Hi, we want to add a badminton practice machine to our kids' and beginners' range: you load it with shuttlecocks and it serves them to one player, so a child can practise alone in the garden or hall on a dry day. We'd have it built under contract, about 30,000 a year. It should sell for around $59, so I need it under $19 ex works, packed but without batteries.

It has to take ordinary feather or nylon shuttles: 5 g, cork 25 to 28 mm, skirt 58 to 68 mm, length 85 to 95 mm. A full retail tube of twelve should go in at once, and one should come out every 3 to 5 seconds and carry at least 5 m. The player needs to change the serve from low to high, over at least 35 degrees, by hand, and it must stay where it's put. A child has to reach the top to load it, so no more than 1.2 m high, and no more than 4 kg ready to play. It should come apart by hand for the cupboard.

Power is 6 V and about 8 W in play, either from four D cells (LR20, up to 34.2 x 61.5 mm each) or from the 6 V, 3 A adapter we already buy, which has a 5.5 x 2.1 mm plug, centre positive. Keep the controls to on and off. Since children will use it, the battery compartment must need a tool to open, and fingers must be kept away from anything that moves. If you can't get all the way there on that last one, tell me plainly where it falls short.

The designer's answer:

## What the brief turns into

A shuttle slows quickly in air, so I aim for about 20 m/s at the muzzle to carry 5 m. One throw then takes ½ × 0.005 × 20² = 1 J. One shuttle every 4 s means a feed that turns at about 15 rpm. The widest skirt sets the feed tube's bore at 69.2 mm: the collar's ribs squeeze it by 0.6 mm, and a bore of 68.6 mm would leave that skirt no play there. The four cells weigh 0.54 kg, so their place counts in the load on the tilt.

## Throwing without a heavy blow

| Option | At the brief's limits | Result |
|---|---|---|
| Spring striker | 1 J over 60 mm means 33 N at full draw, released every 4 s | Stays cocked after a jam, near a child's fingers |
| One wheel against a rail | The cork rolls at half the rim speed, so a 70 mm wheel needs 11,000 rpm | Fast, and it spins the shuttle |
| Two opposed wheels | 70 mm at 7,500 rpm gives 27 m/s at the rim, which leaves room for slip | Chosen |

The treads stand 21 mm apart and grip the top band of the cork. Each tyre holds about 14 g at a 31 mm radius, so the pair stores some 8 J, and a throw, slip included, takes about 0.005 × 20 × 27 = 2.7 J of it.

Each wheel is a bell over its motor. The middle of its tread is 0.9 mm beyond the motor's bush, so a blow of 80 N bends the 2 mm shaft by 80 × 0.9 / 0.785 = 92 MPa. A flat wheel above the bush would stand 5.5 mm out and give 560 MPa.

The motors sit on swinging carriers, which open the nip from 21 to 28.3 mm, so corks of 25 to 28 mm all pass. One spring pulls the carriers together with 10.7 N at 54 mm from the pivot, which is 21 N at the nip, 28 mm out.

## Taking one shuttle from a nested stack

A shuttle weighs 0.05 N, so gravity can't be trusted to free it from the one above. The lowest skirt hangs on twelve springy fingers, and two soft rotating flippers pinch its cork and draw it down. At 9 N each and a friction of 0.4, they pull with 7 N.

The shuttle slides down a V trough and stands behind the wheels. A clear film curtain keeps it upright when the head is level or leans forward. A rotating pusher then slides the cork into the nip.

Separate motors for flippers and pusher would need a sensor to keep them in step. The cost aim rules that out: one motor drives both through gears. The pusher arrives 130° after the drop, which is 1.4 s.

## Tilting by hand, with no wire across the hinge

The cells go in the head with the motors, so no cable flexes at the hinge. The price is about 0.8 N m (0.54 kg, 145 mm behind the axis at full lean) of the 2 N m that the tilt must hold.

A friction clamp at 28 mm radius would need 2 / (0.3 × 0.028) = 240 N, held for years by plastic that creeps. I use six notches, 8° apart, and a sprung pawl. The head leans from 8° forward to 32° back. The launcher's deck rises 8° in the head, so the wheels drive at 0 to 40°.

## What each axis needs and gets

| Axis | Needs | Gets |
|---|---|---|
| Tilt | 2 N m | 72 N × tan(45° + 11°) × 28 mm = 3.0 N m at the least spring force |
| Flippers | 2 × 9 N × 0.4 × 42 mm = 0.3 N m; about 0.44 as the noses close on a 28 mm cork | 2 mN m × 447 × 0.6 = 0.54 N m; a clutch slips at 0.5, to be tested with that cork |
| Wheels | 2.7 J per throw | 5 mN m × 785 rad/s = 3.9 W each |

At the clutch's limit, the last ten-tooth pinion carries 28 N over 3.9 mm of face, about 36 MPa at its root. Acetal yields at about 65 MPa, so it takes a jam; fatigue in play is to be worked out.

## Standing on three legs

The legs are 28 × 1 mm steel tube, 506 mm long. A front leg carries about 12 N, of which 5 N bends it. An ABS tube of the same section would give 10 mm at the foot; steel gives 0.1 mm. The legs click into nylon sockets and should pull out by hand.

## Materials and processes at 30,000 a year

| Pieces | Material | Process and what it asks |
|---|---|---|
| Shells, base, panels, deck, frame, gearcase, cell box | ABS | Injection moulding: 1.85 to 2.8 mm main walls, draft, cored bosses |
| Leg sockets, pawl bracket | PA6-GF30 | Moulded; the sockets are separate, so the base's mould needs no slides along the legs |
| Gears, pawl, pusher | Acetal, with PA6 for some gears | Moulded, each with its journals or bore in the same piece |
| Flippers, tyres | TPE on PA6 | Overmoulded, locked or bonded to the hub |
| Finger ring | PP | Moulded |
| Feed tube | PETG | Sawn from extruded tube |
| Legs | S235 steel | Sawn, grooved, powder coated |
| Drive shafts | 11SMnPb30 steel | Sawn 4 mm hexagon, chamfered |
| Cell contacts | Brass C260 | Stamped, nickel plated |

The main bought parts are a 280-size feed motor, two 370-size launch motors, the slide switch, jack, dowel pins, tapping screws and connectors.

## Wiring and stopping

All leads plug into one board. The jack's break contact takes the cells out when the adapter goes in. The switch has one pole for the feed and one for the wheels, so coasting wheels can't keep the feed running. The feed starts 4 s after the wheels. Switching off brakes the wheels through a resistor. The board's parts for this aren't in the model yet.

## Building and opening it

1. Build the gearcase on jig pins that hold the flipper gears in phase, then add frame, shafts, flippers, pusher and board.
2. Build the launcher: carriers, motors, wheels, spring, covers.
3. Screw the cell box and feed unit into the rear shell and the launcher to the feed unit, then plug in the leads.
4. Lay in rear panels, collar and hinge block, then close the front shell with eight screws.
5. Seat the hinge pin in the base; add pawl bracket and sockets.
6. The user fits legs, feet, cells and feed tube.

For service, the same eight screws open the head.

## Check against the brief

| Target | Verdict |
|---|---|
| Shuttle sizes | To be tested at both ends of the range: the tube's bore is 69.2 mm, and the collar's ribs squeeze it to about 68.6 mm, which leaves the widest skirt 0.6 mm of play there; the collar's throat below is only 61.6 mm wide, so the flippers must squeeze wider skirts through it, and these may jam: throat, spigot and neck must be widened |
| Twelve shuttles | To be tested: the tube holds 13 at a nesting pitch of 23 mm, and twelve up to 25 mm |
| 3 to 5 s | Met at 6 V: 7,000 / 447 = 15.7 rpm, 3.8 s; run-down cells will slow it |
| 5 m carry | To be tested; 18 to 23 m/s expected, but perhaps only 14 with the largest shuttles on the steepest settings; if these fall short, the skirt needs a freer way past the covers that bares no more of the treads |
| 35° of adjustment that stays put | Range met, 40°; holding to be tested |
| 1.2 m high | Met: 1.09 m with the head upright |
| 4 kg | Should be met: the target is 3.43 kg with cells and shuttles, to be weighed |
| Comes apart by hand | To be tested: the legs should pull out at 25 to 45 N and the tube at 8 to 25 N |
| Garden or hall | To be tested: footing on grass and in wind |
| Four D cells or the adapter | Cells met: 34.4 mm beds, and 131 mm between contacts for 2 × 61.5 mm and a spring; the adapter's plug fits, but the peak, put at 2.8 A of its 3 A, is to be measured |
| 8 W | Missed with all motors at rated load, where wheels and flippers take 2 × 3.9 + 0.5 = 8.3 W before any losses; average play to be tested; may it take more than 8 W, as your adapter gives 18 W? |
| On and off only | Met: one slide switch |
| Tool for the cells | Met: one retained screw |
| Fingers kept out | Missed in part: the treads stand about 9.5 mm out of their covers, and they and the pusher can be touched through the muzzle; with the feed tube off, the flippers can be reached from above; at full lean the head's neck closes on the base and can pinch. The muzzle needs a guard that opens only outward, to be tested for carry, though a child could still pull it open, on which I need your ruling; a switch must stop the feed when the tube is off; a longer hinge block must leave a finger's room at full lean, at some cost in height and in load on the tilt, and the slot round its tongue must be closed to fingers |
| Under $19 | Not costed; served by one feed motor, no sensors, moulded gears and no wire across the hinge; the muzzle guard, feed switch and pawl lever will add to it; quotes, packing included, are needed before release |

Weak spots, all still open:

- Without friction the detent would hold only 2.0 N m, with no margin.
- Releasing it can tip the stand, so one hand must hold the base. A hand lever on the base must draw the pawl, so that steeper notches can hold without friction and no shove is needed; tipping and the freed head's drop are then to be tested.
- The skirt brushes the covers as it swings round, so I expect serves about 16° above the wheels' line. Is that low enough for your low serve, or must the deck rise less?
- The largest shuttles may leave at only 14 m/s on the steepest settings; if that carries under 5 m, the covers must change as above.
- The pusher hands the smallest cork over with less than 1 mm to spare; it must reach further if the tolerances add up to more.

None of these changes is in the model that follows. The muzzle guard, feed switch, hinge block and pawl lever hold up its release, because a child could be hurt without them.

design.py (build123d, millimetres) builds the pieces and their assembly, and ends with product, the parts list, where each made piece names the folder of its shop programs. Its other words: bodies: what moves as one, the first standing still; joins: how the copies of a body hold; joints: a tree, each at 0 in the pose drawn; after: joints that move first; holds_by: the pair that keeps a setting, or hand, or load; loose: taken away before the rest moves; stops: copies that meet at the end of a range; couples: gears, screws, belts and cables; followers: pushed along until they touch; springs: their two ends; cables: drawn only; order: each copy with the way it comes from, and how far; show: about six seconds of the product at work; prop: only held or worked on; bends: pressed aside as the other moves; limbs: a latch, tab or flap that bends as part of its piece; yearly: how many are made in a year; spec: the ratings, loads, sizes and flows of such a product; turn: leaves its place by turning; drives: what moves each axis; tools: tool points with their payload. Part 1 of 3:

FILE: design.py
"""Badminton serving machine: a tilting head with feed tube, separator, pusher and two launch wheels, on a three-legged base."""

import functools
import math

from build123d import *


# ---------------------------------------------------------------- sizes
WALL, THIN, DRAFT = 2.5, 2.0, 0.7
PLAY = 0.25  # running fit between mouldings
TIGHT, HEX_TIGHT, STRETCH = 0.06, 0.09, 0.03  # press fit on a knurl or taper; on a hexagon; share by which soft pieces are stretched or squeezed
PILOT, PILOT_DEEP, CLEAR, BOSS = 2.3, 11, 3.3, 6.4  # for 2.9 tapping screws
SMALL_PILOT, SMALL_CLEAR, SMALL_BOSS = 1.75, 2.6, 5.0  # for 2.2 tapping screws

# Stand
BASE_TOP, BASE_HIGH, BASE_SLOPE, BASE_WALL = 483, 58, 9.5, 2.8
BASE_PLAN = [(111, 42), (46, 86), (-154, 37)]  # left half of the top: nose, shoulder, tail
BASE_RIBS, BASE_RIB_DEEP = [((-46, -100), (-46, 100)), ((-46, 0), (-95, 0)), ((36, 0), (125, 0))], 20
LEG_D, LEG_WALL, LEG_LONG = 28, 1, 506
GROOVE_DROP, GROOVE_WIDE, GROOVE_DEEP, LEG_CHAMFER = 6, 3, 0.6, 0.4  # all round, so that a leg latches at any turn
LEGS = [(72, -56, -53, 25), (72, 56, 53, 25), (-144, 0, 180, 29)]  # x and y at the rim, heading, splay
SOCKET_MOUTH, SOCKET_GRIP, SOCKET_FLANGE, SOCKET_THICK = 2, LEG_D + 0.5, (46, 56), 3  # at both ends, the bore is a slip fit on the leg's powder coat
CATCH_LONG, CATCH_WIDE, CATCH_BACK, CATCH_BARB, CATCH_ANGLE = 15.5, 6, 16.1, 0.55, 50  # each bends by 0.6%, and the pair lets a leg go at 25 to 45 N, seven times its weight or more
SOCKET_SCREWS = [(x, y) for x in (-14, 14) for y in (-23, 23)]
FOOT_D, FOOT_TOP_D, FOOT_LONG, FOOT_SOLE, FOOT_EDGE = 40, 35, 32, 5, 4

# Tilt hinge. Its travel is 40 degrees; the neck comes down to the base at the upper end.
TILT, TILT_LOW, TILT_HIGH, TILT_STEP = 24, -8, 32, 8
AXIS_DROP, EAR_R, EAR_IN, EAR_OUT = 10, 31.7, 20.9, 37
TONGUE_R, TONGUE_HALF, SHOULDER_HALF, SHOULDER_LOW, BLOCK_DRAFT, BLOCK_EDGE = 28.5, 20.5, 34, 25, 0.75, 0.8
BLOCK_SCREWS = [(-20, 41, SHOULDER_HALF), (20, 41, SHOULDER_HALF), (0, -15, TONGUE_HALF)]  # x, y, half width there
BLOCK_BOSS = 15  # the right half's screw tubes reach across to bosses of this height
PIN_D, PIN_LONG = 6, 50  # ISO 2338 pin
NOTCH_DEEP, NOTCH_ANGLE, NOTCH_ROOT = 1.2, 90, 0.5  # against the spring's 72 to 85 N they let go at 3 to 4 N m, and the head's moment is 2
PAWL_ARM, PAWL_Z, PAWL_TOP, PAWL_THICK, PAWL_DEEP, PAWL_WIDE, PAWL_SWING = 27, -38, -1.2, 3, 8, 36, 3  # the pivot lies on the notches' tangent
PAWL_SPRING = dict(wire=1.6, outer=14, active_coils=3, free_length=19.6, fitted_length=13.3, ends="closed")
BRACKET_TOP, BRACKET_FLOOR = -AXIS_DROP - PIN_D / 2, -55.5
BRACKET_SCREWS = [(x, y) for x in (-18, 18) for y in (-44, 44)]

# Head, in its own frame: x to its left, y up along the tube, z out of the muzzle
HEAD_RISE = 180  # from the tilt axis to the head's middle
HEAD_HALF, HEAD_HIGH, HEAD_FRONT, HEAD_REAR = 118, 123, 105, 95
PLAN_FULL, SIDE_FULL, SEAM_DRAFT = 2.6, 2.9, 1.0  # 2 would be an ellipse
TOP_NECK_R, TOP_NECK_Y, LOW_NECK_R, LOW_NECK_Y, NECK_CONE = 38, 141, 60, -131, 2
TOP_BLEND, LOW_BLEND = 3, 5
FLANGE_R, FLANGE_THICK = 47, 3.2  # of the hinge block
MUZZLE_Y, MUZZLE_R, RING_R, RING_Z = -17, 54, 71, 99
SIDE_SCREW, TOP_SCREW, NECK_SCREW = (106, 48), (38, 112), (49, -118)
SHELL_JOINTS = {SIDE_SCREW: (23, 18), (SIDE_SCREW[0], -SIDE_SCREW[1]): (23, 18), TOP_SCREW: (27, 21), NECK_SCREW: (9, 18)}  # where well meets boss, depth of pilot
SHELL_SCREWS = [((s * x, y), joint, deep) for (x, y), (joint, deep) in SHELL_JOINTS.items() for s in (1, -1)]
WELL_D, WELL_OUT = 6.0, 9.0  # screw wells
LIP_HIGH, LIP_END = 2, 103
PANEL_GAP, PANEL_OUT = 0.15, 2.0
TAB_Y, TAB_WIDE, TAB_TIP, TAB_HOOK = 30, 9, 112.6, 5.5  # hooks of the rear panels
PANEL_FRONT = [(0, 61), (20, 57), (40, 48), (60, 39.5), (80, 32), (100, 27.5), (112, 26)]  # z, y of the upper edge
PANEL_REAR = [(0, 61), (-20, 56), (-40, 40), (-52, 18), (-55, 0)]
PLUG_X, PLUG_D, PLUG_Z = 91, 13, 68
LINER_R, LINER_WALL, LINER_BACK, LINER_EAR_Z, LINER_LOW, LINER_SCREW_X = 60, 1.7, 8, 74, -36, 76
CURTAIN_Z, CURTAIN_WIDE, CURTAIN_HIGH, CURTAIN_THICK, CURTAIN_HOLE, CURTAIN_CORNER = 38, 30, 48, 0.2, 3, 3
CURTAIN_SCREWS, CURTAIN_FREE, CURTAIN_SWING = [(s * 9, 43.4) for s in (1, -1)], 38, 75
HUMP_D, HUMP_Z = 38, -100  # round boss over the feed motor's tail
DOOR_HALF, DOOR_Y, DOOR_HIGH, DOOR_GAP = 68, -10.5, 74, 0.3
DOOR_SCREW_Y, DOOR_EAR, DOOR_PAD_Z, HOOK_X, HOOK_WIDE = 34, 14, -91, 30, 14
KEEPER_D, KEEPER_THICK = 6, 0.5  # the washer that keeps the screw in the door
SWITCH_AT, SWITCH_Z, SWITCH_HOLES, SWITCH_TRAVEL = (15, -63), -77.5, 28, 5
JACK_AT, RECESS_Z = (-32, -65), -85
JACK_HOLES, JACK_EAR, JACK_TAGS, JACK_DEEP = 18, 1.5, 2.5, 10  # the jack goes in from inside, with its leads and plug on

# Feed tube, along the head's y
SPIGOT_R, SPIGOT_Y, COLLAR_R, COLLAR_KNEE, COLLAR_BLEND, COLLAR_TOP = 32.5, 128, 38.3, 158, 8, 178
THROAT_R, COLLAR_BORE, GRIP_RIBS, GRIP_WIDE, GRIP = 30.8, 36.2, 4, 2, 0.3  # the ribs, still 0.15 tight at the mouth, squeeze the thin tube out of round, and hold it with 8 to 25 N over the mouldings' scatter
RING_Y, LIP_R, LIP_Y, RING_WALL, RING_FINGERS, RING_FINGER_WIDE = 158.5, 26.5, 139, 0.9, 12, 9  # a skirt of 58 rests 6 above the fingers' tips, one of 68 rests 18 above
KEY_WIDE, KEY_R = 2.4, 33.6  # two keys in the seam keep the collar from turning
TUBE_R, TUBE_Y, TUBE_TOP, TUBE_WALL = 35.8, 160, 436, 1.2  # between the collar's ribs, a bore of 68.6 is left for a skirt of 68
CORK_D, CORK_LONG, SKIRT_D, SHUTTLE_LONG, STACK = 26, 23, 65, 86, 13  # BWF shuttle: cork 25 to 28, skirt 58 to 68; the tube holds 13

# Cell box for four IEC LR20 (D) cells, 34.2 x 61.5 at most
CELL_D, CELL_LONG, CELL_PITCH = 34, 61.5, 35
BOX_HALF, BOX_FRONT, BOX_SPLIT, BOX_SCREW_X = 66, -45.5, -63, 81
CELL_Z, SADDLE_X = BOX_FRONT - THIN - CELL_D / 2 - 0.7, (16, 46)
CELL_ROWS = (DOOR_Y + CELL_PITCH / 2, DOOR_Y - CELL_PITCH / 2)
STRIP, FINGER_WIDE, FINGER_LONG, FOOT_REACH, CONTACT_SCREW = 0.5, 14, 27, 11, 6.5
CELL_SPRING = dict(wire=0.9, outer=11, active_coils=3, free_length=16, fitted_length=2 * (BOX_HALF - STRIP - CELL_LONG), ends="closed")

# Feed drive: 7000 rpm / 447 = 15.7 rpm, one shuttle in 3.8 s
MODULE, BACKLASH, SHIFT = 0.8, 0.16, 0.35
PINION_TEETH, WHEEL_TEETH, CLUTCH_TEETH, TIMING_TEETH = 10, 46, 48, 44
FEED_RATIO = (WHEEL_TEETH / PINION_TEETH) ** 2 * CLUTCH_TEETH / PINION_TEETH * TIMING_TEETH / PINION_TEETH
GEAR_WIDE, GEAR_STEP, TIMING_WIDE, GEAR_PIN, GEAR_PIN_LONG = 3.5, 4.4, 5, 2, 24
CASE_BACK, CASE_RIM, FIRST_GEAR_Z = -62, -38, -57.4
CASE_PLAN = [(44, 33), (72, 56), (72, 84), (32, 104.5)]
CASE_SCREWS = [(s * x, y) for x, y in ((49.5, 43), (43, 94)) for s in (1, -1)]
FEED_MOTOR_AT, FEED_MOTOR_D, FEED_MOTOR_LONG = (-26, 80), 24.2, 30.5  # 280 motor
MOTOR_HOLES, MOTOR_SHAFT, MOTOR_BUSH = 17, 2, 6.4
FLIPPER_X, FLIPPER_Y, FLIPPER_WIDE = 50, 66, 10
JIG_D, JIG_OUT = 3, 11  # a jig's pins pass through case, flipper gears and cover, and keep the phase until all shafts are pressed
HEEL_R, NOSE_R, NOSE_OUT, BAND, HUB_END = 8, 10, 32, 2.5, 18  # the noses bear on a cork for 65 degrees and roll it down by 40; the widest skirt needs 31 to leave the collar's throat
HEX, HEX_CHAMFER, JOURNAL, HUB_D = 4, 0.6, 7, 8
MITRE_TEETH, MITRE_R, MITRE_TOE, MITRE_BACK, MITRE_LONG = 18, 9, 6, 11.5, 17.5  # three teeth to a flat, so they mesh however they sit on their shafts
SIDE_Z, PUSHER_Y, PUSHER_R, PUSHER_THICK, PUSHER_GROOVE, PUSHER_CURVE, PUSHER_ROOM = -18, -85, 39.5, 5, 1.6, 22, 0.8
PUSHER_LUGS, SLEEVE_END, LUG_THICK, LUG_R = {-8: HUB_D, -32: JOURNAL}, -34.5, 3.2, 7.5  # place and journal
CLAW_LEAN, CLAW_TIP, CLAW_HIGH = 15, 4, 9  # the last mitre's bearing: its mouth leans back, so that the tooth force seats the hub
CLUTCH_FLATS, CLUTCH_BAR, CLUTCH_SPAN, CLUTCH_DISC, CLUTCH_SUNK = 7, 1.4, 25, 28, 1
CLUTCH_SWELL = 0.25  # the nylon disc is moulded so much under size, and still runs free when damp
FLIPPER_SHAFT, PUSHER_SHAFT = (-50, 2.5), (-FLIPPER_X - MITRE_LONG, SLEEVE_END + 7)
SIDE_SHAFT_LONG = FLIPPER_Y - PUSHER_Y - 2 * MITRE_TOE
APRON_Y, FRAME_BACK, FRAME_SCREW = 9, CASE_RIM - THIN, (64, 18)
TROUGH_HALF, TROUGH_TOP, TROUGH_KNEE, TROUGH_END, TROUGH_Z, TROUGH_WING = 36, 8.5, -55, -74, -19, 13
CHEEK = [(CASE_RIM, TROUGH_TOP), (14, TROUGH_TOP), (14, -12), (-5, -45), (-5, TROUGH_END), (CASE_RIM, TROUGH_END)]  # z, y of the trough's side walls
STANDOFF_Z, UPPER_MOUNT, LOWER_MOUNT = -63, (80, 50), (78, -58)
BOARD_AT, BOARD_SIZE, BOARD_Z, BOARD_THICK = (-78, -19), (40, 64), -33, 1.6
BOARD_HOLES, BOARD_HOLE_D = [(0, 28), (0, -28)], 2.7
SERIES = {"PH": (2, 1.95, 4.5, 6, 8), "XH": (2.5, 2.45, 5.8, 7, 9.8), "VH": (3.96, 2.9, 9, 11, 16.5)}  # JST: pitch, end, width, height, height when mated
CONNECTORS = {"Cell": ("VH", 2), "Feed": ("PH", 2), "Two-pole": ("XH", 2), "Three-pole": ("XH", 3), "Five-pole": ("XH", 5)}  # only the launch motors' plugs fit each other's sockets
PIN_OFFSET, VH_PIN_HOLE, VH_PEG_HOLE, VH_PEG = 0.5, 1.7, 1.45, (-3.4, -1.5)  # a header's pins stand off its middle; the VH header's peg, from its first pin
SOCKETS = {"J1": ("Cell", -13.5, 22), "J2": ("Three-pole", -15.5, 8), "J3": ("Five-pole", -15.5, -14), "J4": ("Feed", 15.5, 20), "J5": ("Two-pole", 15.5, -1), "J6": ("Two-pole", 15.5, -12)}

# Launcher, in the deck's frame: x forward, y left, z up. The deck rises 8 degrees in the head, so the wheels drive at 0 to 40 degrees.
DECK_Y, DECK_RISE, DECK_REAR, DECK_FRONT = -76, 8, -5, 88
DECK_SCREW_X, TAB_DROP, LEDGE_X = 72.5, 17, 61
GUIDE_X, GUIDE_Y, GUIDE_HIGH = (-11, 22), 13.3, 6  # two ribs lead the cork to the middle of the nip
NIP_X, WHEEL_Y, WHEEL_D, WHEEL_WIDE, WHEEL_Z = 42, 45.5, 70, 9, 18.5  # the treads run at 27 m/s, 21 apart, on the cork's top band, and a shuttle leaves at 18 to 23
RIM_D, HOOP_D, SPOKES, WEB = 54, 62, 12, 1.8
MOTOR_FACE, LAUNCH_SHAFT = 16, 8  # the motor's bush ends 0.9 under the middle of the tread, so a blow of 80 N bends the shaft by 90 MPa
PIVOT_X, POST_X, POST_D, POST_LONG, BUFFER_D = 14, 68, 6, 12, 9
CARRIER_THICK, CARRIER_SWING, TOE_X, TOE_WIDE = 3, 7.5, 82, 6
LAUNCH_MOTOR_D, LAUNCH_MOTOR_LONG = 24.4, 30.8  # 370 motor
COVER_Y, COVER_R, COVER_HIGH, COVER_GAP, COVER_POST = 48.5, 39, 27, 20, (41.5, 28)
COVER_WINDOW = 28  # half of it; its edges stand 3 to 5 from the tread, too close for a finger
NIP_SPRING = dict(wire=1, outer=8.2, active_coils=57, free_length=72, fitted_length=2 * WHEEL_Y + POST_D + 1, ends="hooks")  # hooked over the posts' far sides; 21 to 28 N at the nip
WIRE_D, WIRE_PITCH = 1.3, 1.4  # 22 AWG
SWITCH_FORK, REAR_FORK, MOTOR_FORK, DECK_FORK = (-14, -56, -60, -95, 5), (-93, -47, -42, -70, 8), (-52, 51, -70, CASE_BACK, 3), (31, 0, -24, -WALL, 3)  # x, y, tip, root, wires


# ---------------------------------------------------------------- places that follow from the sizes
def sin(angle):
    return math.sin(math.radians(angle))


def cos(angle):
    return math.cos(math.radians(angle))


def tan(angle):
    return math.tan(math.radians(angle))


def polar(start, reach, angle):
    return start[0] + reach * cos(angle), start[1] + reach * sin(angle)


def bearing(a, b):
    return math.degrees(math.atan2(b[1] - a[1], b[0] - a[0]))


def meeting(a, from_a, b, from_b, side):
    """The centre of a gear that meshes with the gears at a and b."""
    span = math.dist(a, b)
    return polar(a, from_a, bearing(a, b) + side * math.degrees(math.acos((from_a**2 + span**2 - from_b**2) / (2 * from_a * span))))


def meshed(at, teeth, turn, mate_at, mate_teeth):
    """The angle at which a mate's teeth fall into those of a gear that stands at turn."""
    line = bearing(at, mate_at)
    return line + 180 + 180 / mate_teeth - (turn - line) * teeth / mate_teeth


def leg_reach(splay):
    """From the base's rim to the sole, along a leg."""
    sole_high = (FOOT_D / 2 - FOOT_EDGE) * sin(splay) + FOOT_EDGE * (1 - cos(splay))
    return (BASE_TOP - BASE_HIGH - sole_high) / cos(splay)


def leg_frame(x, y, heading, splay):
    """In the base: the leg's axis is z, and x points outward."""
    return Pos(x, y, -BASE_HIGH) * Rot(0, 0, heading) * Rot(0, -splay, 0)


def socket_seat(splay):
    """In a leg's frame: the level face of its socket's flange, which lies on four bosses of the base."""
    return Pos(0, 0, (BASE_HIGH + BRACKET_TOP) / cos(splay)) * Rot(0, splay, 0)


def over_socket(leg, x, y):
    """In the base's plan: a point of a socket's flange."""
    return tuple((leg_frame(*leg) * socket_seat(leg[3]) * Pos(x, y)).position)[:2]


def socket_levels(splay):
    """In a leg's frame: the leg's upper end, and the crest of the catches' barbs, whose backs lie against the groove's upper edge."""
    stop = LEG_LONG + FOOT_SOLE - leg_reach(splay)
    return stop, stop - GROOVE_DROP - CATCH_BARB / tan(CATCH_ANGLE)


def mirrored(half):
    return [*half, *((-x, y) for x, y in reversed(half))]


SOCKET_BOSSES = [over_socket(leg, *at) for leg in LEGS for at in SOCKET_SCREWS]
SOCKET_RIBS = [(over_socket(leg, -20, y), over_socket(leg, 60, y)) for leg in LEGS for x, y in SOCKET_SCREWS[:2]]
PIN_RIBS = [[(x, s * (PIN_LONG / 2 + 1.3)) for x in (BASE_RIBS[0][0][0], 1.5 - PAWL_ARM)] for s in (1, -1)]  # they shut the pawl's pin in at both ends
TIMING_SPAN, STAGE_SPAN = MODULE * TIMING_TEETH, MODULE * (PINION_TEETH + WHEEL_TEETH) / 2
IDLER_Y = FLIPPER_Y + math.sqrt(TIMING_SPAN**2 - (FLIPPER_X - TIMING_SPAN / 2) ** 2)
RIGHT_FLIPPER, LEFT_FLIPPER = (-FLIPPER_X, FLIPPER_Y), (FLIPPER_X, FLIPPER_Y)
RIGHT_IDLER, LEFT_IDLER = (-TIMING_SPAN / 2, IDLER_Y), (TIMING_SPAN / 2, IDLER_Y)
FIRST_GEAR = polar(FEED_MOTOR_AT, STAGE_SPAN, 268)
CLUTCH = polar(FIRST_GEAR, MODULE * (PINION_TEETH + CLUTCH_TEETH) / 2, -5)
THIRD_GEAR = meeting(CLUTCH, STAGE_SPAN, LEFT_IDLER, MODULE * ((PINION_TEETH + TIMING_TEETH) / 2 + SHIFT), -1)
GEAR_Z = [FIRST_GEAR_Z + k * GEAR_STEP for k in range(4)]
GEAR_PINS = [(FIRST_GEAR, GEAR_Z[0]), (CLUTCH, GEAR_Z[1]), (THIRD_GEAR, GEAR_Z[2]), (RIGHT_IDLER, GEAR_Z[3]), (LEFT_IDLER, GEAR_Z[3])]
PINION_END = GEAR_STEP + GEAR_WIDE + 0.4  # length of a stage gear
COVER_FRONT = CASE_RIM + THIN
NECK_FLOOR = LOW_NECK_Y + WALL
SKIRT_SEAT = LIP_Y + (SKIRT_D / 2 - LIP_R) * (RING_Y - LIP_Y) / (TUBE_R - TUBE_WALL - LIP_R)
JIG_PINS = [(s * (FLIPPER_X + JIG_OUT), FLIPPER_Y) for s in (1, -1)]
MITRE_PITCH, PUSHER_SLOT = 360 / MITRE_TEETH, PUSHER_THICK / 2 + PUSHER_ROOM
DECK_IN_HEAD = Plane((0, DECK_Y, 0), x_dir=(0, sin(DECK_RISE), cos(DECK_RISE)), z_dir=(0, cos(DECK_RISE), -sin(DECK_RISE))).location
DECK_SCREW_Y, TAB_Z = DECK_Y + DECK_REAR * sin(DECK_RISE) - TAB_DROP, DECK_REAR * cos(DECK_RISE)

BASE = Pos(0, 0, BASE_TOP)
TILTED = BASE * Pos(0, 0, -AXIS_DROP) * Rot(0, -TILT, 0)
BLOCK = TILTED * Plane.XZ.location  # x forward, y up, z to the right
UPRIGHT = TILTED * Pos(0, 0, HEAD_RISE)  # z along the tube
HEAD = UPRIGHT * Plane.YZ.location
DECK = HEAD * DECK_IN_HEAD


# ---------------------------------------------------------------- shapes that many pieces share
def rod(d, start, end, draft=DRAFT):
    """A round post or core pin of diameter d at start, which narrows toward end; a negative draft widens it."""
    start, run = Vector(start), Vector(end) - Vector(start)
    plane = Plane(start, z_dir=run)
    return Solid.make_cone(d / 2, d / 2 - run.length * tan(draft), run.length, plane) if draft else Solid.make_cylinder(d / 2, run.length, plane)


def post(d, at, z0, z1, draft=DRAFT):
    return rod(d, (*at, z0), (*at, z1), draft)


def slab(x0, x1, y0, y1, z0, z1, draft=DRAFT):
    """A block of that outline at z0, which narrows toward z1; a negative draft widens it."""
    lean = abs(z1 - z0) * tan(draft)
    (x0, x1), (y0, y1) = sorted((x0, x1)), sorted((y0, y1))
    ends = [[Vector(x, y, z) for x, y in ((x0 + k, y0 + k), (x1 - k, y0 + k), (x1 - k, y1 - k), (x0 + k, y1 - k))] for z, k in ((z0, 0), (z1, lean))]
    sides = [[ends[0][i - 1], ends[0][i], ends[1][i], ends[1][i - 1]] for i in range(4)]
    return Solid(Shell([Face(Wire.make_polygon(corners)) for corners in ends + sides])).fix()


def rib(a, b, thick, z0, z1, draft=0.5):
    """A rib from a to b, of that thickness at z0."""
    return Pos(*a) * Rot(0, 0, bearing(a, b)) * slab(0, math.dist(a, b), -thick / 2, thick / 2, z0, z1, draft)


def drawn(sketch, z0, z1, draft=DRAFT):
    """A sketch's outline at z0, drawn out to z1 with draft."""
    face, up = sketch.faces()[0], (0, 0, abs(z1 - z0))
    face = face if face.normal_at().Z > 0 else -face
    body = Solid.extrude_taper(face, up, draft) if draft else Solid.extrude(face, up)
    return Pos(0, 0, z0) * (body if body.center().Z * (z1 - z0) > 0 else body.mirror(Plane.XY))


def turned(points, axis=Axis.Z, rounds=()):
    """A body of revolution from (radius, height) points; rounds lists (point number, radius)."""
    spots = [Vector(r, h, 0) if axis == Axis.Y else Vector(r, 0, h) for r, h in points]
    face = Face(Wire.make_polygon(spots))
    for k, radius in rounds:
        face = face.fillet_2d(radius, [face.vertices().sort_by_distance(spots[k])[0]])
    return Solid.revolve(face, 360, axis)


def lead_in(d, at, z, way, size=0.4):
    """The chamfer at a bore's mouth; way is +1 if the bore runs up from it."""
    return post(d + 2 * size, at, z, z + way * (size + 0.3), 45)


def pilot(at, z0, z1, d=PILOT):
    """The cored hole for a tapping screw, which enters at z0."""
    return post(d, at, z0, z1, 0.5)


def stepped_pilot(at, z0, z1, d=PILOT):
    """A pilot in a long boss, met by a wider core from the far end."""
    step = z0 + math.copysign(PILOT_DEEP, z1 - z0)
    return [pilot(at, z0, step, d), post(d + 0.7, at, step, z1, -0.5)]


def hex_bore(z0, z1, mouths=2):
    """The seat of a hexagon shaft, with a lead-in at z0 and, if it has two mouths, at z1."""
    across = (HEX - HEX_TIGHT) / cos(30)
    corners = [(*polar((0, 0), across / 2, 60 * k), z0) for k in range(6)]
    lead_ins = [post(across + 0.4, (0, 0), a, a + math.copysign(0.7, b - a), 45) for a, b in ((z0, z1), (z1, z0))]
    return [Solid.extrude(Face(Wire.make_polygon(corners)), (0, 0, z1 - z0)), *lead_ins[:mouths]]


def fork(x, y, tip, root, wires, turn=0):
    """Two prongs that stand on z = root; wires that run along x are pressed in between them."""
    deep = math.copysign(wires * WIRE_PITCH + 0.3, root - tip)
    return Pos(x, y) * Rot(0, 0, turn) * (slab(-1, 1, -3.5, 3.5, root, tip, 0.5) - slab(-2, 2, -WIRE_D / 2, WIRE_D / 2, tip + deep, tip, -0.5))


def squircle(angle, full):
    reach = (abs(cos(angle)) ** full + abs(sin(angle)) ** full) ** (-1 / full)
    return reach * cos(angle), reach * sin(angle)


@functools.cache
def skin(side, grow=0.0):
    """The front (1) or rear (-1) half of the head's body, lofted through level sections; it runs a little past the seam."""
    deep, half = (HEAD_FRONT if side > 0 else HEAD_REAR) + grow, HEAD_HALF + grow
    plan = [(half * x - math.copysign(1, x) * abs(x) ** 3 * deep * z * tan(SEAM_DRAFT), side * deep * z) for z, x in (squircle(a, PLAN_FULL) for a in range(-90, 91, 10))]
    plan = [(-half - 0.2, -side * 12), *plan, (half + 0.2, -side * 12)]
    sections = []
    for wide, high in (squircle(a, SIDE_FULL) for a in range(-77, 78, 7)):
        points = [Vector(x * wide, high * (HEAD_HIGH + grow), z * wide) for x, z in plan]
        sections.append(Wire([Edge.make_spline(points), Edge.make_line(points[-1], points[0])]))
    return Solid.make_loft(sections)


def seam_band(outer, inner, end):
    """A band along the seam of the shells, between two depths under the skin, on both sides."""
    bands = []
    for s in (1, -1):
        curves = [[Vector(s * x * (HEAD_HALF - k), y * (HEAD_HIGH - k)) for x, y in (squircle(a, SIDE_FULL) for a in range(-63, 64, 7))] for k in (outer, inner)]
        band = Face(Wire([*map(Edge.make_spline, curves), *(Edge.make_line(curves[0][k], curves[1][k]) for k in (0, -1))]))
        bands += (band & Face.make_rect(4 * HEAD_HALF, 2 * end)).faces()
    return bands


def spur_outline(teeth, shift=0.0, addendum=1.0, module=MODULE):
    """One row of (radius, angle) points for each edge of a 20 degree involute tooth."""
    pitch = module * teeth / 2
    base, root, tip = pitch * cos(20), pitch - module * (1.25 - shift), pitch + module * (addendum + shift)
    involute = lambda r: math.tan(a := math.acos(min(base / r, 1))) - a
    half = lambda r: math.degrees((module * (math.pi / 2 + 2 * shift * tan(20)) - BACKLASH / 2) / (2 * pitch) + involute(pitch) - involute(r))
    low = base if base > root + 0.15 else root
    flank = [(r, half(r)) for r in (low, (low + tip) / 2, tip)]
    edges = [[(root, -half(low)), (low, -half(low))]] * (low > root) + [[(r, -a) for r, a in flank], [(tip, -half(tip)), (tip, half(tip))], flank[::-1]]
    return edges + [[(low, half(low)), (root, half(low))]] * (low > root) + [[(root, half(low)), (root, 360 / teeth - half(low))]]


def toothed(tooth, teeth, z=0.0, size=1.0, turn=0.0):
    rows = [[(*polar((0, 0), r * size, turn + a + 360 * k / teeth), z) for r, a in edge] for k in range(teeth) for edge in tooth]
    return Face(Wire([Edge.make_three_point_arc(*row) if len(row) == 3 else Edge.make_line(*row) for row in rows]))


def spur(teeth, z0, z1, shift=0.0, turn=0.0):
    tooth = spur_outline(teeth, shift, 0.8 if teeth == PINION_TEETH else 1.0)
    return Solid.extrude(toothed(tooth, teeth, z0, turn=turn), (0, 0, z1 - z0))


# ---------------------------------------------------------------- stand
def base_body(inset):
    """The base, or with an inset the room in it."""
    with BuildPart() as body:
        for z in (-BASE_HIGH, -inset):
            with BuildSketch(Plane.XY.offset(z)):
                Polygon(*[(x, -y) for x, y in reversed(BASE_PLAN)], *BASE_PLAN, align=None)
                offset(amount=-z * tan(BASE_SLOPE) - inset, kind=Kind.INTERSECTION)
                fillet(vertices(), 6 - inset)
        loft(ruled=True)
        fillet(body.edges().group_by(Axis.Z)[-1], 3.4 - inset)
    return body.part


def tongue_slot():
    """The slot between the ears; its ends stop the tilt."""
    rear, front = -(TONGUE_R + AXIS_DROP * sin(TILT_HIGH)) / cos(TILT_HIGH), (TONGUE_R - AXIS_DROP * sin(TILT_LOW)) / cos(TILT_LOW)
    return slab(rear, front, -EAR_IN, EAR_IN, 0, -16, -DRAFT)


def make_base():
    axis = lambda y: (0, y, -AXIS_DROP)
    pin_ribs = [rib(a, b, 1.9, 2 * WALL, PAWL_Z) for a, b in PIN_RIBS]
    with BuildPart() as room:
        add(base_body(BASE_WALL))
        for a, b in BASE_RIBS:
            add(rib(a, b, 1.8, 0, -BASE_RIB_DEEP), mode=Mode.SUBTRACT)
        for a, b in SOCKET_RIBS:
            add(rib(a, b, 1.8, 0, BRACKET_TOP + 0.2), mode=Mode.SUBTRACT)
        add(pin_ribs, mode=Mode.SUBTRACT)
        add([post(BOSS + 0.3, at, 0, BRACKET_TOP) for at in BRACKET_SCREWS + SOCKET_BOSSES], mode=Mode.SUBTRACT)
        add([slab(-TONGUE_R, TONGUE_R, s * (EAR_IN - 1), s * (EAR_IN + 3.2), 0, BRACKET_TOP + 0.2) for s in (1, -1)], mode=Mode.SUBTRACT)
    with BuildPart() as base:
        add(base_body(0))
        for s in (1, -1):
            ear = rod(2 * EAR_R, axis(s * 15), axis(s * 45), 0) & slab(-50, 50, s * (EAR_IN - 0.1), s * EAR_OUT, -1, 30)
            add(ear.fillet(1, [e for e in ear.edges().filter_by(GeomType.LINE, reverse=True)]))
        add(room.part, mode=Mode.SUBTRACT)
        add([(rod(2 * (EAR_R - WALL), axis(s * 15), axis(s * 45), 0) & slab(-50, 50, s * (EAR_IN + 3.1), s * (EAR_OUT - WALL), -4, 30)) - pin_ribs for s in (1, -1)], mode=Mode.SUBTRACT)
        add(tongue_slot(), mode=Mode.SUBTRACT)
        saddle = PIN_D / 2 + 0.05
        add([rod(2 * saddle, axis(-26), axis(26), 0), slab(-saddle, saddle, -26, 26, -AXIS_DROP, -16, 0)], mode=Mode.SUBTRACT)
        add([pilot(at, BRACKET_TOP, -1.8) for at in BRACKET_SCREWS + SOCKET_BOSSES], mode=Mode.SUBTRACT)
    return base.part


def catch_room(splay):
    """The slots beside a socket's two catches, the rooms behind them and the channels over them."""
    crest, half = socket_levels(splay)[1], CATCH_WIDE / 2
    slots = [slab(s * half, s * (half + THIN), 12, 18.5, crest - CATCH_LONG, 70, -0.5) for s in (1, -1)]
    rooms = [slab(-half - 0.5, half + 0.5, y, out, z, 70, -0.5) for y, out, z in ((CATCH_BACK, 18.5, crest - CATCH_LONG), (12.5, 17, crest + 1.4))]
    return [Rot(0, 0, a) * room for a in (0, 180) for room in slots + rooms]


def socket_blades(reach):
    """Six strips of a socket's bore that draw upward, while the rest draws downward, so that it is as tight at the mouth as at the stop."""
    return [Rot(0, 0, 60 * k) * slab(10, reach, -1.5, 1.5, SOCKET_MOUTH, 70, -0.5) for k in range(6)]


def leg_socket(splay):  # the base's mould has no slides along the legs, so each socket is a piece of its own
    """A tube along the leg, from the base's rim to a level flange: two ribs stop the leg, and two catches spring into its groove."""
    seat, top, (stop, crest) = socket_seat(splay), 70, socket_levels(splay)
    middle, wide, tip = seat.position.Z, SOCKET_GRIP + 2 * (stop - SOCKET_MOUTH) * tan(0.5), LEG_D / 2 - CATCH_BARB
    with BuildSketch() as flange:
        RectangleRounded(SOCKET_FLANGE[0] * cos(splay), SOCKET_FLANGE[1], 5)
        with Locations(*[((seat * Pos(x, y, -SOCKET_THICK / 2)).position.X, y) for x, y in SOCKET_SCREWS]):
            SlotOverall(CLEAR * cos(splay) + SOCKET_THICK * sin(splay), CLEAR - 0.2, mode=Mode.SUBTRACT)
    with BuildPart() as bore:
        add(post(wide, (0, 0), SOCKET_MOUTH, top, 0.5))
        add(socket_blades(LEG_D), mode=Mode.SUBTRACT)
        add(socket_blades(SOCKET_GRIP / 2))
        add(post(wide + 0.8, (0, 0), SOCKET_MOUTH, SOCKET_MOUTH + 2, 30))
        add([rib(polar((0, 0), 11.5, a), polar((0, 0), 17, a), 2.2, stop, top, -0.55) for a in (150, 210)], mode=Mode.SUBTRACT)
        with BuildSketch(Plane.YZ):
            Polygon((tip + 1.2, crest - 3.1), (tip + 1.2, crest + 1.2 / tan(CATCH_ANGLE)), (tip, crest), (tip, crest - 0.5), align=None)
            mirror(about=Plane.YZ)
        extrude(amount=CATCH_WIDE / 4, both=True, mode=Mode.SUBTRACT)
    with BuildPart() as socket:
        add(drawn(flange.sketch, middle + 15, middle - 18) & seat * slab(-60, 60, -60, 60, 0, -SOCKET_THICK, 0))
        add(post(wide + 2 * THIN, (0, 0), SOCKET_MOUTH, top, -DRAFT) & Rot(0, splay, 0) * slab(-90, 90, -60, 60, 0.5, BASE_HIGH + BRACKET_TOP, 0))
        for room in (bore.part, *catch_room(splay)):
            add(room, mode=Mode.SUBTRACT)
    return socket.part


def make_front_leg_socket():
    return leg_socket(LEGS[0][3])


def make_rear_leg_socket():
    return leg_socket(LEGS[2][3])


def make_leg():
    edge = LEG_LONG - GROOVE_DROP
    with BuildPart() as leg:
        with BuildSketch():
            Circle(LEG_D / 2)
            Circle(LEG_D / 2 - LEG_WALL, mode=Mode.SUBTRACT)
        extrude(amount=LEG_LONG)
        chamfer(leg.faces().sort_by(Axis.Z)[-1].outer_wire().edges(), LEG_CHAMFER)
        with BuildSketch(Plane.XZ):
            with Locations((LEG_D / 2, edge)):
                Rectangle(GROOVE_DEEP, GROOVE_WIDE, align=Align.MAX)
        revolve(mode=Mode.SUBTRACT)
    return leg.part


def make_foot():
    with BuildPart() as foot:
        add(turned([(0, 0), (FOOT_D / 2, 0), (FOOT_D / 2, FOOT_EDGE + 1), (FOOT_TOP_D / 2, FOOT_LONG), (0, FOOT_LONG)], rounds=[(1, FOOT_EDGE), (3, 1.5)]))
        add([post(LEG_D * (1 - STRETCH), (0, 0), FOOT_SOLE, FOOT_LONG, 0), lead_in(LEG_D - 0.6, (0, 0), FOOT_LONG, -1, 0.7)], mode=Mode.SUBTRACT)
    return foot.part


# ---------------------------------------------------------------- tilt hinge
def notch(side):
    """One V notch at the bottom of the tongue."""
    ends, half = [], NOTCH_ROOT / 2
    for z in (0, TONGUE_HALF + 0.5):
        root, wide = TONGUE_R - NOTCH_DEEP - z * tan(BLOCK_DRAFT), half + 2 * tan(NOTCH_ANGLE / 2)
        ends.append(Wire.make_polygon([(x, y, side * z) for x, y in ((-half, -root), (half, -root), (wide, -root - 2), (-wide, -root - 2))]))
    return Solid.make_loft(ends, ruled=True)


def block_mouth(side):
    """The room in the block's shoulder, which is open to the head, and a way for the pusher's tip."""
    inner, floor = TONGUE_R - WALL, SHOULDER_LOW + WALL
    with BuildSketch() as room:
        Polygon((-inner, 60), (-inner, 32.5), (-19, floor), (inner, floor), (inner, 60), align=None)
    way = slab(-FLANGE_R - 1, 1 - inner, HEAD_RISE + NECK_FLOOR, 60, 0, side * (PUSHER_THICK / 2 + 2), 0.5)
    return drawn(room.sketch, 0, side * (SHOULDER_HALF - WALL), 0.5) + way - post(2 * (EAR_R + 3), (0, 0), 0, side * 40, -0.5)


def block_step(outline, side, half):
    """An outline drawn out from the joint face, with its outer edges rounded."""
    step = drawn(outline, 0, side * half, BLOCK_DRAFT)
    return step.fillet(BLOCK_EDGE, step.edges().group_by(Axis.Z)[-1 if side > 0 else 0])


def hinge_block(side):
    """Half of the T-shaped block: the right one (1) has the screw wells, the left one (-1) the bosses."""
    floor, inner = HEAD_RISE + NECK_FLOOR, TONGUE_R - WALL
    rim = floor + (FLANGE_R - LOW_NECK_R / 2) * tan(NECK_CONE) + 0.1
    with BuildSketch() as tongue:
        Circle(TONGUE_R)
        Rectangle(2 * TONGUE_R, floor + 1.5, align=(Align.CENTER, Align.MIN))
    with BuildSketch() as shoulder:  # its rear corner is cut back to clear the base
        Polygon((-TONGUE_R, floor + 1.5), (-TONGUE_R, 31), (-20, SHOULDER_LOW), (TONGUE_R, SHOULDER_LOW), (TONGUE_R, floor + 1.5), align=None)
    with BuildSketch() as hollow:
        Polygon((-inner, 60), (-inner, 0), *[polar((0, 0), inner - 1.6, a) for a in range(200, 341, 20)], (inner, 0), (inner, 60), align=None)
    with BuildPart() as block:
        add(block_step(shoulder.sketch, side, SHOULDER_HALF))
        add(post(2 * EAR_R + 1, (0, 0), side * TONGUE_HALF, side * 40, -0.5), mode=Mode.SUBTRACT)
        add(block_step(tongue.sketch, side, TONGUE_HALF))
        add(rod(2 * FLANGE_R, (0, rim - 1, 0), (0, rim + 4, 0), 0) & slab(-60, 60, rim, rim + FLANGE_THICK, 0, side * 60, 0.5))
        add(drawn(hollow.sketch, 0, side * (TONGUE_HALF - WALL), 0.5), mode=Mode.SUBTRACT)
        add(block_mouth(side), mode=Mode.SUBTRACT)
        add([Rot(0, 0, -a) * notch(side) for a in range(TILT_LOW, TILT_HIGH + 1, TILT_STEP)], mode=Mode.SUBTRACT)
        add(post(PIN_D + 4.5, (0, 0), side * 0.2, side * (TONGUE_HALF - 1), -0.5))
        add([post(PIN_D + 0.15, (0, 0), side * TONGUE_HALF, 0, -0.5), lead_in(PIN_D + PLAY, (0, 0), side * TONGUE_HALF, -side)], mode=Mode.SUBTRACT)
        for *at, wall in BLOCK_SCREWS:
            joint = BLOCK_BOSS - wall
            if side > 0:
                add(post(7.4, at, joint, wall - 1, -0.5))
                add([post(4.6, at, joint + THIN, wall, -0.5), post(SMALL_CLEAR, at, joint, joint + THIN, 0)], mode=Mode.SUBTRACT)
            else:
                add(post(SMALL_BOSS, at, joint, 1 - wall, -0.5))
                add(pilot(at, joint, WALL - wall, SMALL_PILOT), mode=Mode.SUBTRACT)
    return block.part


def make_right_hinge_block():
    return hinge_block(1)


def make_left_hinge_block():
    return hinge_block(-1)


def pawl_pin_bore(y0, y1):
    return rod(PIN_D - TIGHT, (-PAWL_ARM, y0, PAWL_Z), (-PAWL_ARM, y1, PAWL_Z), 0)


def make_pawl_bracket():
    """Holds the hinge pin up in the base's saddles, and carries the pawl's pin and spring."""
    rear, front, half, seat = -34, 31, EAR_IN + 0.3, PAWL_SPRING["outer"] + 0.6
    with BuildPart() as bracket:
        with BuildSketch(Plane.XY.offset(BRACKET_TOP)):
            RectangleRounded(50, 100, 6)
        extrude(amount=-WALL)
        add(slab(rear - THIN, front + THIN, -half - THIN, half + THIN, BRACKET_TOP, BRACKET_FLOOR - THIN))
        add(slab(rear, front, -half, half, BRACKET_TOP, BRACKET_FLOOR), mode=Mode.SUBTRACT)
        add([rib((x, s * (half + 1)), (x, s * 49), 2, BRACKET_TOP - 1, BRACKET_TOP - 16) for x in (-12, 12) for s in (1, -1)])
        add([slab(-4, 4, s * (PIN_LONG / 2 + 0.3), s * (PIN_LONG / 2 + 2.3), BRACKET_TOP, BRACKET_TOP + 5) for s in (1, -1)])
        add([post(seat + 2 * THIN, (0, 0), BRACKET_FLOOR, BRACKET_FLOOR + 4.5), *(rib((x, -half), (x, half), 2, BRACKET_FLOOR, BRACKET_FLOOR + 4) for x in (-5, 5))])
        add([post(seat, (0, 0), BRACKET_FLOOR, BRACKET_FLOOR + 5, -2), pawl_pin_bore(-PIN_LONG / 2, PIN_LONG / 2)], mode=Mode.SUBTRACT)
        add([post(CLEAR, at, BRACKET_TOP, BRACKET_TOP - WALL, 0) for at in BRACKET_SCREWS], mode=Mode.SUBTRACT)
    return bracket.part


def make_pawl():
    """A lever about the origin, which can't cock or rub. Its V nose is nearly as wide as the tongue and follows its draft; the spring stands under the nose."""
    half, rim, under, cup = PAWL_WIDE / 2, PAWL_TOP - PAWL_DEEP, PAWL_TOP - PAWL_THICK, PAWL_SPRING["outer"] + 0.6
    hub, front, nose = PIN_D / 2 + 2.2, PAWL_ARM + cup / 2 + THIN + 0.5, []
    for y in (-half, 0, half):
        high = -AXIS_DROP - TONGUE_R + NOTCH_DEEP + abs(y) * tan(BLOCK_DRAFT) - PAWL_Z - PAWL_TOP
        flank = [(NOTCH_ROOT / 2 + (high - z) * tan(NOTCH_ANGLE / 2), z) for z in (-0.5, high - 0.15)]
        nose.append(Wire.make_polygon([(PAWL_ARM + x, y, PAWL_TOP + z) for x, z in mirrored(flank)]))
    with BuildPart() as pawl:
        with BuildSketch(Plane.XZ):
            with BuildLine():
                Polyline(polar((0, 0), hub, 178), (-hub - 0.4, rim), (front, rim), (front - 0.2, PAWL_TOP), (hub + 0.1, PAWL_TOP), polar((0, 0), hub, 2))
                ThreePointArc(polar((0, 0), hub, 2), (0, hub), polar((0, 0), hub, 178))
            make_face()
        extrude(amount=EAR_IN, both=True)
        add(slab(-20, 60, 0.2 - EAR_IN, EAR_IN - 0.2, rim, 10), mode=Mode.INTERSECT)
        add(Solid.make_loft(nose, ruled=True))
        tray = slab(THIN - hub, front - THIN, THIN - EAR_IN, EAR_IN - THIN, rim, under)
        add(tray - rod(2 * hub, (0, -30, 0), (0, 30, 0), 0) - post(cup + 2 * THIN, (PAWL_ARM, 0), under, rim) - rib((PAWL_ARM, -30), (PAWL_ARM, 30), 2, under, rim), mode=Mode.SUBTRACT)
        add([post(cup, (PAWL_ARM, 0), under, rim, -2), rod(PIN_D + PLAY, (0, -30, 0), (0, 30, 0), 0)], mode=Mode.SUBTRACT)
    return pawl.part


def coil(spring):
    with BuildPart() as tube:
        with BuildSketch():
            Circle(spring["outer"] / 2)
            Circle(spring["outer"] / 2 - spring["wire"], mode=Mode.SUBTRACT)
        extrude(amount=spring["fitted_length"])
    return tube.part


def make_pawl_spring():
    return coil(PAWL_SPRING)


# ---------------------------------------------------------------- head shells
def necks(inset):
    """The two necks, or with an inset the rooms in them. Their end faces are shallow cones, for draft."""
    top, low, slope = TOP_NECK_R - inset, LOW_NECK_R - inset, tan(NECK_CONE)
    top_y, low_y = TOP_NECK_Y - inset, LOW_NECK_Y + inset
    upper = [(0, 100), (top, 100), (top, top_y - (top - SPIGOT_R) * slope), (0, top_y + SPIGOT_R * slope)]
    lower = [(0, -100), (low, -100), (low, low_y + (low - LOW_NECK_R / 2) * slope), (0, low_y - LOW_NECK_R / 2 * slope)]
    return [turned(points, Axis.Y, [(2, 0.6 if inset else 2)]) for points in (upper, lower)]


def head_body(side):
    """The front (1) or rear (-1) half of the head, with both necks blended into it."""
    with BuildPart() as body:
        add([skin(side), *necks(0)])
        split(bisect_by=Plane.XY.offset(-3 * side), keep=Keep.TOP if side > 0 else Keep.BOTTOM)
        for neck, blend in ((TOP_NECK_R, TOP_BLEND), (LOW_NECK_R, LOW_BLEND)):
            fillet([e for e in body.edges().filter_by(GeomType.BSPLINE) if abs(math.hypot((e @ 0.5).X, (e @ 0.5).Z) - neck) < 0.01], blend)
    return body.part


def flange_keeper():
    """A rib in the lower neck that keeps the hinge block's flange down."""
    under = NECK_FLOOR + (FLANGE_R - LOW_NECK_R / 2) * tan(NECK_CONE) + FLANGE_THICK + 0.2
    ring = turned([(40, under + (FLANGE_R - 40) * tan(NECK_CONE)), (62, under - (62 - FLANGE_R) * tan(NECK_CONE)), (62, under + 3.2), (40, under + 2.6)], Axis.Y)
    return ring & (slab(-26, 26, -140, -100, 0, 70, -1) + slab(-26, 26, -140, -100, 0, -70, -1))


def neck_openings(side):
    keyway = slab(-KEY_R - 0.2, KEY_R + 0.2, 130, 150, -side, side * (KEY_WIDE / 2 + 0.1), 0)
    return [rod(2 * SPIGOT_R + 0.3, (0, 130, 0), (0, 150, 0), 0) + keyway, slab(-SHOULDER_HALF - 0.6, SHOULDER_HALF + 0.6, -140, -126, -side, side * (TONGUE_R + 0.2))]


def screw_ties(side):
    """Ribs that tie the screw bosses to the wall."""
    ends = [(x, y + 14) if y == TOP_SCREW[1] else (x + math.copysign(14, x), y) for (x, y), _, _ in SHELL_SCREWS]
    return [rib(at, end, 1.2, joint + 1 if side > 0 else 14, side * 70, -0.5) for (at, joint, _), end in zip(SHELL_SCREWS, ends)]

def make_front_shell():
    bead, muzzle = (RING_R - MUZZLE_R) / 2, Pos(0, MUZZLE_Y)
    with BuildPart() as room:
        add([skin(1, -WALL), *necks(WALL)])
        add([flange_keeper(), *screw_ties(1), *(post(BOSS - 0.4, at, joint, 70, -0.5) for at, joint, _ in SHELL_SCREWS)], mode=Mode.SUBTRACT)
        for s in (1, -1):  # sockets for the panels, bosses for the liner and ledges for the deck
            add([post(PLUG_D + 7.6, (s * PLUG_X, 0), PLUG_Z - 2 * THIN, 100, -1), post(BOSS, (s * PLUG_X, 0), PLUG_Z - 11, PLUG_Z, -1)], mode=Mode.SUBTRACT)
            add(post(BOSS - 0.4, (s * LINER_SCREW_X, MUZZLE_Y), LINER_EAR_Z + THIN, 100, -1), mode=Mode.SUBTRACT)
            add(DECK_IN_HEAD * Pos(0, s * LEDGE_X, -WALL - 30) * Rot(0, 90, 0) * slab(-30, 30, -0.7, 0.7, 66, 110, -0.5) & DECK_IN_HEAD * slab(0, 120, -80, 80, -WALL, -70, 0), mode=Mode.SUBTRACT)
    with BuildPart() as shell:
        add(head_body(1))
        add(post(2 * (RING_R - 3), (0, MUZZLE_Y), 84, 120, 0), mode=Mode.SUBTRACT)
        with BuildSketch(Plane.XZ.offset(-MUZZLE_Y)):
            with BuildLine():
                Polyline((RING_R, RING_Z), (RING_R + 0.4, 80), (MUZZLE_R - 0.4, 80), (MUZZLE_R, RING_Z))
                ThreePointArc((MUZZLE_R, RING_Z), (MUZZLE_R + bead, RING_Z + bead), (RING_R, RING_Z))
            make_face()
        revolve(axis=Axis((0, MUZZLE_Y, 0), (0, 0, 1)))
        add(room.part, mode=Mode.SUBTRACT)
        add(muzzle * turned([(MUZZLE_R + WALL - 0.4, 78), (RING_R - WALL + 0.4, 78), (RING_R - WALL, RING_Z + bead - WALL), (MUZZLE_R + WALL, RING_Z + bead - WALL)], rounds=[(2, 5.9), (3, 5.9)]), mode=Mode.SUBTRACT)
        split(bisect_by=Plane.XY, keep=Keep.TOP)
        add(neck_openings(1), mode=Mode.SUBTRACT)
        add([Solid.extrude(Pos(0, 0, -1) * band, (0, 0, LIP_HIGH + 1.2)) for band in seam_band(1.15, 3.2, LIP_END + 0.4)], mode=Mode.SUBTRACT)
        add([pilot(at, joint, joint + deep) for at, joint, deep in SHELL_SCREWS], mode=Mode.SUBTRACT)
        add([pilot((s * LINER_SCREW_X, MUZZLE_Y), LINER_EAR_Z + THIN, LINER_EAR_Z + THIN + PILOT_DEEP) for s in (1, -1)], mode=Mode.SUBTRACT)
        for at in ((PLUG_X, 0), (-PLUG_X, 0)):
            add(post(PLUG_D + 3.9, at, PLUG_Z - THIN, 100, -1), mode=Mode.SUBTRACT)
            add(pilot(at, PLUG_Z - 1, PLUG_Z - 12), mode=Mode.SUBTRACT)
    return shell.part


def liner_gap():
    """Where the shuttles fall through the liner."""
    return slab(-TROUGH_HALF - 1, TROUGH_HALF + 1, 0, 60, CURTAIN_Z, 0, -1)


def make_liner():
    """The dark hood behind the muzzle, which keeps fingers from the wires."""
    axis, front = (0, MUZZLE_Y), RING_Z - 3
    with BuildPart() as liner:
        add([post(2 * LINER_R, axis, LINER_EAR_Z, z, 0.6) for z in (LINER_BACK, front)])
        with BuildSketch(Plane.XY.offset(LINER_EAR_Z)):
            with Locations(axis):
                SlotCenterToCenter(2 * LINER_SCREW_X, 10)
            with Locations(*[(s * LINER_SCREW_X, MUZZLE_Y) for s in (1, -1)]):
                Circle(CLEAR / 2, mode=Mode.SUBTRACT)
        extrude(amount=THIN)
        add([post(SMALL_BOSS, at, CURTAIN_Z, LINER_EAR_Z, -0.5) for at in CURTAIN_SCREWS])
        add([hole for at in CURTAIN_SCREWS for hole in stepped_pilot(at, CURTAIN_Z, LINER_EAR_Z, SMALL_PILOT)], mode=Mode.SUBTRACT)
        bore = 2 * (LINER_R - LINER_WALL + (front - LINER_EAR_Z) * tan(0.6))
        add([post(bore, axis, front, LINER_BACK, 0.6), liner_gap(), slab(-90, 90, -90, LINER_LOW, front, 0)], mode=Mode.SUBTRACT)
    return liner.part


def make_curtain():
    """Clear film in front of the waiting skirt. It keeps the shuttle upright when the head is level or leans forward, and the throw brushes it aside with 0.15 N, at 1% of strain."""
    with BuildPart() as curtain:
        with BuildSketch():
            RectangleRounded(CURTAIN_WIDE, CURTAIN_HIGH, CURTAIN_CORNER, align=(Align.CENTER, Align.MIN))
            with Locations(*CURTAIN_SCREWS):
                Circle(CURTAIN_HOLE / 2, mode=Mode.SUBTRACT)
        extrude(amount=CURTAIN_THICK)
    return curtain.part


def door_prism(grow):
    """All that lies behind the door's outline."""
    with BuildSketch() as outline:
        with Locations((0, DOOR_Y)):
            RectangleRounded(2 * (DOOR_HALF + grow), DOOR_HIGH + 2 * grow, 3 + grow)
        with Locations((0, DOOR_SCREW_Y - 6)):
            SlotCenterToCenter(12, DOOR_EAR + 2 * grow, rotation=90)
    return drawn(outline.sketch, -75, -100)


def oblong(at, long, wide):
    with BuildSketch() as outline:
        with Locations(at):
            SlotOverall(long, wide)
    return outline.sketch


def shell_mounts():
    """Places and heights of the bosses that carry the feed unit and the cell box."""
    return [((s * x, y), z) for (x, y), z in ((UPPER_MOUNT, STANDOFF_Z), (LOWER_MOUNT, STANDOFF_Z), ((BOX_SCREW_X, DOOR_Y), BOX_SPLIT - WALL)) for s in (1, -1)]


SWITCH_SCREWS, JACK_SCREWS = ([(x + s * holes / 2, y) for s in (1, -1)] for (x, y), holes in ((SWITCH_AT, SWITCH_HOLES), (JACK_AT, JACK_HOLES)))


def rear_openings():
    """Notches for the rear panels' tabs, screw holes, and the windows of door, jack and switch."""
    notches = [slab(s * (TAB_TIP - 1), s * (HEAD_HALF + 4), y - TAB_WIDE / 2 - 0.15, y + TAB_WIDE / 2 + 0.15, -THIN, 5, -0.5) for s in (1, -1) for y in (TAB_Y, -TAB_Y)]
    holes = [post(CLEAR, at, joint, joint - THIN - 0.5, 0) for at, joint, _ in SHELL_SCREWS]
    window = Pos(*SWITCH_AT) * slab(-SWITCH_TRAVEL - 0.5, SWITCH_TRAVEL + 0.5, -3, 3, -90, -80, 0)
    return [*notches, *holes, door_prism(DOOR_GAP), post(8.2, JACK_AT, -90, -80, 0), window]


def make_rear_shell():
    inside = skin(-1, -0.6) + necks(0.6) + slab(-HEAD_HALF, HEAD_HALF, -HEAD_HIGH - 5, HEAD_HIGH, 1, 40, 0)
    with BuildPart() as room:
        add([skin(-1, -WALL), *necks(WALL), post(HUMP_D - 2 * WALL, FEED_MOTOR_AT, HUMP_Z + WALL, -55, -1.5)])
        add([flange_keeper(), *screw_ties(-1)], mode=Mode.SUBTRACT)
        add([post(BOSS, at, z, -90, -1) for at, z in shell_mounts()], mode=Mode.SUBTRACT)
        add([drawn(oblong(SWITCH_AT, 41, 19), -100, RECESS_Z + THIN, 1), post(17, JACK_AT, RECESS_Z + THIN, -100, -1)], mode=Mode.SUBTRACT)
        add([fork(*SWITCH_FORK), fork(*REAR_FORK, 90), *(post(SMALL_BOSS, at, SWITCH_Z, -90, -1) for at in SWITCH_SCREWS + JACK_SCREWS)], mode=Mode.SUBTRACT)
    with BuildPart() as shell:
        hump = post(HUMP_D, FEED_MOTOR_AT, HUMP_Z, -50, -1.5)
        add([head_body(-1), hump.fillet(2, hump.edges().filter_by(GeomType.CIRCLE).sort_by(Axis.Z)[:1])])
        add(room.part, mode=Mode.SUBTRACT)
        split(bisect_by=Plane.XY, keep=Keep.BOTTOM)
        add([Solid.extrude(band, (0, 0, LIP_HIGH)) for band in seam_band(1.3, 2.35, LIP_END)])
        add([post(WELL_OUT, at, joint, -70, -0.5) & inside for at, joint, _ in SHELL_SCREWS])
        add(neck_openings(-1), mode=Mode.SUBTRACT)
        add([post(WELL_D, at, joint - THIN, -80, -0.5) for at, joint, _ in SHELL_SCREWS], mode=Mode.SUBTRACT)
        add([pilot(at, z, z - 9.5) for at, z in shell_mounts()], mode=Mode.SUBTRACT)
        add([drawn(oblong(SWITCH_AT, 36.5, 14.5), -100, RECESS_Z, 1), post(12, JACK_AT, RECESS_Z, -100, -1)], mode=Mode.SUBTRACT)
        add(rear_openings(), mode=Mode.SUBTRACT)
        add([pilot(at, SWITCH_Z, SWITCH_Z - 6.4, SMALL_PILOT) for at in SWITCH_SCREWS + JACK_SCREWS], mode=Mode.SUBTRACT)
    return shell.part


def panel_prism(edge, side):
    """All that lies inside a panel's outline, on the left (1) or right (-1)."""
    with BuildSketch(Plane.ZY) as outline:
        with BuildLine():
            lower = [(z, -y) for z, y in reversed(edge)]
            if edge[-1][1]:
                Spline(*edge)
                Spline(*lower)
                Line(edge[-1], lower[0])
            else:
                Spline(*edge, *lower[1:])
            Line(lower[-1], edge[0])
        make_face()
    return Solid.extrude(outline.sketch.faces()[0], (side * 130, 0, 0))


def front_panel(side):
    at = (side * PLUG_X, 0)
    with BuildPart() as panel:
        add(skin(1, PANEL_OUT))
        add(skin(1, PANEL_GAP) - post(PLUG_D + 3.6, at, PLUG_Z - THIN, 100, -1), mode=Mode.SUBTRACT)
        add(panel_prism(PANEL_FRONT, side), mode=Mode.INTERSECT)
        add(post(2 * RING_R + 1, (0, MUZZLE_Y), 60, 120, 0), mode=Mode.SUBTRACT)
        add([post(PLUG_D, at, PLUG_Z, 100, -0.5), post(CLEAR, at, PLUG_Z - 3, PLUG_Z, 0)], mode=Mode.SUBTRACT)
    return panel.part


def make_left_front_panel():
    return front_panel(1)


def make_right_front_panel():
    return front_panel(-1)


def make_rear_panel():
    with BuildPart() as tabs:  # they lie in notches of the rear shell's rim and hook behind the front shell's wall
        for y in (TAB_Y, -TAB_Y):
            sideways = Pos(HEAD_HALF, y) * Rot(0, 90 + 2 * DRAFT, 0)
            add(sideways * slab(0, THIN, -TAB_WIDE / 2, TAB_WIDE / 2, 1, TAB_TIP - HEAD_HALF))
            add(sideways * slab(1, -TAB_HOOK, 0.2 - TAB_WIDE / 2, TAB_WIDE / 2 - 0.2, 0, TAB_TIP - HEAD_HALF) & skin(1, -WALL - 0.1))
        add(skin(-1, 1), mode=Mode.INTERSECT)
    with BuildPart() as panel:
        add(skin(-1, PANEL_OUT))
        add(skin(-1, PANEL_GAP), mode=Mode.SUBTRACT)
        add(panel_prism(PANEL_REAR, 1), mode=Mode.INTERSECT)
        add(tabs.part)
    return panel.part


def make_plug():
    at = (PLUG_X, 0)
    with BuildPart() as plug:
        add(post(PLUG_D * (1 + STRETCH), at, PLUG_Z, 100, 0.5))
        add(skin(1, PANEL_OUT), mode=Mode.INTERSECT)
        add(post(PLUG_D - 3.4, at, PLUG_Z, 100, 0.5) & skin(1, PANEL_GAP), mode=Mode.SUBTRACT)
    return plug.part


HOOK_Z, HOOK_Y = -87.5, DOOR_Y - DOOR_HIGH / 2


def over_tab(z):
    """All that lies behind the door's sunken screw tab."""
    return slab(-DOOR_EAR / 2 - 2, DOOR_EAR / 2 + 2, DOOR_Y + DOOR_HIGH / 2, DOOR_SCREW_Y + 20, z, -110, -1)
